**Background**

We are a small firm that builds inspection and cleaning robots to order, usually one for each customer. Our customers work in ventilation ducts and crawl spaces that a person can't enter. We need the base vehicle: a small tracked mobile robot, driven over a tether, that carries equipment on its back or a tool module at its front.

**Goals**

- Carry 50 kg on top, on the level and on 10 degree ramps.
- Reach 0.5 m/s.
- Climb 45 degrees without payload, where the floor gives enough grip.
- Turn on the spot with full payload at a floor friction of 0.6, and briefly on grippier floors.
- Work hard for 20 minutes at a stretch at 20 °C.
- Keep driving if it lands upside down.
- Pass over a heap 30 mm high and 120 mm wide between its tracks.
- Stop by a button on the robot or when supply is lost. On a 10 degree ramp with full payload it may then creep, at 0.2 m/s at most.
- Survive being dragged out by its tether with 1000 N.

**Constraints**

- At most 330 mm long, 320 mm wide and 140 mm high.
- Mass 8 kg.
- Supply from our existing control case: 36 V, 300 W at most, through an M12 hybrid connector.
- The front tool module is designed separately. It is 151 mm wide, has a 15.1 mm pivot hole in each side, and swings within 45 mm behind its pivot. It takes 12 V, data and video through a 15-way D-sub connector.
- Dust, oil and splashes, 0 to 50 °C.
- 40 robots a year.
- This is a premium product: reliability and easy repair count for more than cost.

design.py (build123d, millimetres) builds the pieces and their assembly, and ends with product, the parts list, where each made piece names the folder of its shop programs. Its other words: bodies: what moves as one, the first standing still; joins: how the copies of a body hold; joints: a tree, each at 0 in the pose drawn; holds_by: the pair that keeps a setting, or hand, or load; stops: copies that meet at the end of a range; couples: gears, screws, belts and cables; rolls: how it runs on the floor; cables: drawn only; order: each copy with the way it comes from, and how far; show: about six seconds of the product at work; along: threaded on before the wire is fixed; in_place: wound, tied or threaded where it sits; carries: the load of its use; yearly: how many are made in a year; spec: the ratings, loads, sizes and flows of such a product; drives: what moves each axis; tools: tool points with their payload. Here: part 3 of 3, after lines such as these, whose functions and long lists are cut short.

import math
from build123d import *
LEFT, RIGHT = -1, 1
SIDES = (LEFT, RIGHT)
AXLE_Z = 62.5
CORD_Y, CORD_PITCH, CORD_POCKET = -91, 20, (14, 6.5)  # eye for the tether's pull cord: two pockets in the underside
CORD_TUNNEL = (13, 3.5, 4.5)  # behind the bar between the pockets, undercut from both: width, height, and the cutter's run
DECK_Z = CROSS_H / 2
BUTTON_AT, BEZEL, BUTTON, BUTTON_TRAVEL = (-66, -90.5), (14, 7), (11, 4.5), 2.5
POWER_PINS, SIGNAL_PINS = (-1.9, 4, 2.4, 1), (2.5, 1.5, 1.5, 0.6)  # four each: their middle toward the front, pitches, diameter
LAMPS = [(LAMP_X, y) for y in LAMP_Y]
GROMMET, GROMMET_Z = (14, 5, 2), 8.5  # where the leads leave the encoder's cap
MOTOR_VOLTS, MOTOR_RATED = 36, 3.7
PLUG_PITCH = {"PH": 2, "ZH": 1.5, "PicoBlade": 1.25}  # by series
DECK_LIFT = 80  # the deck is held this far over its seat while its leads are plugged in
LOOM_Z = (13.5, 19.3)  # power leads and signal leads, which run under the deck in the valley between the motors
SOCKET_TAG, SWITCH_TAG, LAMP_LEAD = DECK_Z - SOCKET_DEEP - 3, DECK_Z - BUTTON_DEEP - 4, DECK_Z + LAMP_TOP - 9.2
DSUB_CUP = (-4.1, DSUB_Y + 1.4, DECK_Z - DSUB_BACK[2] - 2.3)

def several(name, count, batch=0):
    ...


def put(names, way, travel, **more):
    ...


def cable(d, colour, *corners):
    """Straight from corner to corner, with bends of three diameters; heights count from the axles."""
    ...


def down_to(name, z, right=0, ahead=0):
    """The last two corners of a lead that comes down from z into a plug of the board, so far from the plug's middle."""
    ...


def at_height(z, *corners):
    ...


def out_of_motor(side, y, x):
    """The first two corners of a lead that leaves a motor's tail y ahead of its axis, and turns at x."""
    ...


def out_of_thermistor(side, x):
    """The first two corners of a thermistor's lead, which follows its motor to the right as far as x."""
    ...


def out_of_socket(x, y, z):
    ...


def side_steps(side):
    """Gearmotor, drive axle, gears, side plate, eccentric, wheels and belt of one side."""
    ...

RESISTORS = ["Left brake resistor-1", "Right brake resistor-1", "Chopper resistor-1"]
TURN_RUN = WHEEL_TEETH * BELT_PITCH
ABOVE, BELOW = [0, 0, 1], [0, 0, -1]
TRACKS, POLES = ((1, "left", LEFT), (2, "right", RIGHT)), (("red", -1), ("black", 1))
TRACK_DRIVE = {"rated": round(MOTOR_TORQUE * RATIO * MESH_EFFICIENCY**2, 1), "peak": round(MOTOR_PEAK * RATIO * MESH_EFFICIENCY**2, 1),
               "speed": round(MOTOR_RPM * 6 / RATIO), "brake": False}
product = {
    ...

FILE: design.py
    # Rails
    #   36 V, 8.3 A at most: from the control case (300 W) over the tether, two power pins to a pole, 1.5 mm2 leads and J1. It branches to four
    #     fuses, each of which that current opens: 5 A for either bridge (F1, F2), 3 A for chopper and 12 V (F3), 1 A for the module (F4).
    #   12 V, 0.5 A: regulator U1, for the drivers' gates, the chopper and the relay.
    #   3.3 V, 0.5 A: regulator U2, for the controller, RS-485, the current amplifiers, both encoders (J8, J9) and the lamps (J7).
    #   Module 12 V, 1.5 A: regulator U9, current-limited, over J4 to the data plug, whose supply pin is dead until a module grounds its sense pin.
    # Each gearmotor takes 3.7 A rated from a driver of its own (U5, U6), over two 0.75 mm2 leads and a 10 A plug (J2, J3). The driver
    # limits the current to 7.5 A cycle by cycle, and shuts off on a short or when hot.
    # A driver loses 2.3 W rated and 9 W at its limit, and sheds them into the body through a pad of 3 K/W; a motor's bed has 0.3 K/W.
    # The controller reads each motor's current (U7, U8) and holds duty times current to 3.7 A, so a track slows as it pulls harder and the
    # robot draws 8.1 A at most. It allows more than the rated current for 20 s a minute at most, lowers the limit from 70 C on a motor's
    # can (J11) and stops at 85 C. It ramps each start, and each stop while backing down, at 0.5 m/s2 at most, and stops a motor
    # whose encoder stands still for a second.
    # What the motors return in braking or downhill goes into the chopper's resistor, which takes up to 104 W from 39.5 V on.
    # The latching button (J6) enables both drivers and holds relay K1 in. With the button out or the supply lost, K1 takes both motors
    # off their drivers and lays a resistor on each, which brakes its track with 6.8 A at most.
    # The tether's four signal pins (J5) bring RS-485 and take the video back. The data plug (J4) serves the second module
    # alone: its 12 V, an RS-485 line of its own, and its camera's video, which the board passes on to the tether.
    # No plug fits a socket with another pin-out: encoders PH 4-way, button PH 2-way, thermistors ZH 4-way, tether ZH 5-way, lamps PicoBlade.
    # Every lead of the deck is long enough for 95 of rise. Plug housings, sleeves and ties are left out
    "cables": [
        *[cable(2, colour, *out_of_motor(LEFT, 2.5 + 1.25 * pole, 69.5 + 1.25 * pole), (69.5 + 1.25 * pole, -83, 11 + 1.25 * pole),
                *down_to("left motor", 11 + 1.25 * pole, -2 * pole)) for colour, pole in POLES],
        cable(3, "grey", *out_of_motor(LEFT, -3.5, 65), (65, -66.5, GROMMET_Z), *down_to("left encoder", GROMMET_Z)),
        *[cable(2, colour, *out_of_motor(RIGHT, 2.5 + 1.25 * pole, 69.5 + 1.25 * pole), (-69.5 - 1.25 * pole, -25 - 1.25 * pole, LOOM_Z[0]),
                (61 - 1.25 * pole, -25 - 1.25 * pole, LOOM_Z[0]), (61 - 1.25 * pole, -78 + pole, 15), (44, -88 + 1.25 * pole, 15),
                (22, -88 + 1.25 * pole, 12 + 1.25 * pole), *down_to("right motor", 12 + 1.25 * pole, -2 * pole)) for colour, pole in POLES],
        cable(3, "grey", *out_of_motor(RIGHT, -3.5, 65), (-65, -29, LOOM_Z[1]), (56.5, -29, LOOM_Z[1]),
              *at_height(14.5, (56.5, -50), (56.5, -69.5), (23, -69.5)), *down_to("right encoder", 14.5)),
        cable(1.6, "yellow", *out_of_thermistor(LEFT, 40), *at_height(4, (56, -68), (71, -70), (71, -93)), *down_to("thermistors", 4, ahead=PLUG_PITCH["ZH"])),
        cable(1.6, "yellow", *out_of_thermistor(RIGHT, 71.5), (71.5, -99, 16), *down_to("thermistors", 12, ahead=-PLUG_PITCH["ZH"])),
        cable(4.5, "grey", DSUB_CUP, (*DSUB_CUP[:2], -3), *at_height(LOOM_Z[1], (-59, 21.5), (-59, -22), (63, -22), (63, -63), (-5, -63)),
              *down_to("module", LOOM_Z[1])),
        cable(3, "black", *out_of_socket(0, SIGNAL_PINS[0], -1), (42, -96, 9),
              *at_height(LOOM_Z[1], (25, -94), (8, -88), (-15, -88), (-35, -101), (-55, -101)), *down_to("tether", LOOM_Z[1])),
        *[cable(2.4, colour, *out_of_socket(POWER_PINS[1] / 2 * pole, POWER_PINS[0], 2), (44, -103 - 2 * pole, 11),
                *at_height(14 - 1.4 * pole, (22, -100 - pole), (6, -91), (-48, -91), (-48, -111)),
                *down_to("supply", 14 - 1.4 * pole, ahead=-2.5 * pole)) for colour, pole in POLES],
        *[cable(1.3, "blue", *[(BUTTON_AT[0], BUTTON_AT[1] - 2.5 * pole, z) for z in (SWITCH_TAG, 2)], (-37, -85, 6 - pole),
                *at_height(19.5 - 0.8 * pole, (-37, -60), (-64, -60)), (-64, -80, 10 - pole), *down_to("button", 8 - pole, -pole)) for pole in SIDES],
        *[cable(1, "white", *[(x + 1.27 * pole, y, z) for z in (LAMP_LEAD, 13.5 + pole)],
                *at_height(19 + 0.6 * (pin + pole), (-52, -106 + pin), (-13, -108), (-13, -116), (-45, -116)),
                *down_to("lamps", 11 + 0.6 * (pin + pole), ahead=(pin + pole) * PLUG_PITCH["PicoBlade"] / 2)) for (x, y), pin in zip(LAMPS, (-2, 2)) for pole in SIDES],
    ],

    "order": [
        {"put": ["Body-1"]}, put("Gear pin-1", [RIGHT, 0, 0], 50), *side_steps(LEFT), *side_steps(RIGHT),
        {"put": several("Motor bed", 2), "in_place": "poured"}, put(several("Thermistor", 2), ABOVE, 45),
        put(several("Standoff", 6), ABOVE, 80), put(several("Heat pad", 2), ABOVE, 70),
        {"group": "board", "steps": [{"put": ["Control board-1"]}, put(several("Motor driver", 2), BELOW, 10), put(RESISTORS, BELOW, 10)]},
        put("@board", ABOVE, 70), put(several("Board screw", 6), ABOVE, 70), put(several("Resistor screw", len(RESISTORS)), ABOVE, 75),
        {"group": "deck", "steps": [
            {"put": ["Deck-1"]}, put("Deck gasket-1", BELOW, 10), put(["Switch-1", "Button-1"], ABOVE, 25), put("Switch nut-1", BELOW, 25),
            put(["Power socket-1", "Socket cap-1"], ABOVE, 25), put("Socket nut-1", BELOW, 25),
            put(several("Lamp holder", 2), ABOVE, 10), put(["Red lamp-1", "Green lamp-1"], BELOW, 10),
            put("Data plug-1", ABOVE, 15), put(several("Jack post", 2), ABOVE, 15), put(several("Jack nut", 2), BELOW, 15),
            put(several("Post screw", 4), BELOW, 10), put(several("Deck post", 4), ABOVE, 10)]},
        # The deck screws' O-rings are greased, so that they slip in the countersinks; 0.2 N m
        put("@deck", ABOVE, DECK_LIFT), put(several("Deck screw", 6) + several("Deck screw O-ring", 6), ABOVE, 45),
        # The strap bars' long screws go outside, through the rim into the side plates; 0.8 N m
        put(several("Strap bar", 4), ABOVE, 20), put(several("Short strap screw", 4) + several("Long strap screw", 4), ABOVE, 20),
    ],
    "show": [
        {"move": {"button": BUTTON_TRAVEL}, "seconds": 0.5},
        {"move": {"roll": TURN_RUN, "left track": 360, "right track": 360}, "seconds": 2},
        {"move": {"left track": 540, "right track": 180}, "seconds": 1},
        {"move": {"left track": 360, "right track": 360}, "seconds": 1},
        {"move": {"roll": 0, "left track": 0, "right track": 0}, "seconds": 2},
        {"move": {"button": 0}, "seconds": 0.5},
    ],
    "spec": {"grams": 8000, "size": [None, 296.5, 125], "volts": MOTOR_VOLTS, "watts": 300,
             "loads": [*[{"joint": joint, "newton_metres": TRACK_DRIVE["peak"]} for joint in ("left track", "right track")],
                       # the pull cord: twice what it takes to haul the loaded robot out on stuck tracks
                       {"on": "Body-1", "newtons": 1000, "way": [0, -1, 0],
                        "at": [0, CORD_Y + (CORD_PITCH - CORD_POCKET[0]) / 2, AXLE_Z - DECK_Z + (CORD_POCKET[1] - CORD_TUNNEL[1]) / 2]}]},
}
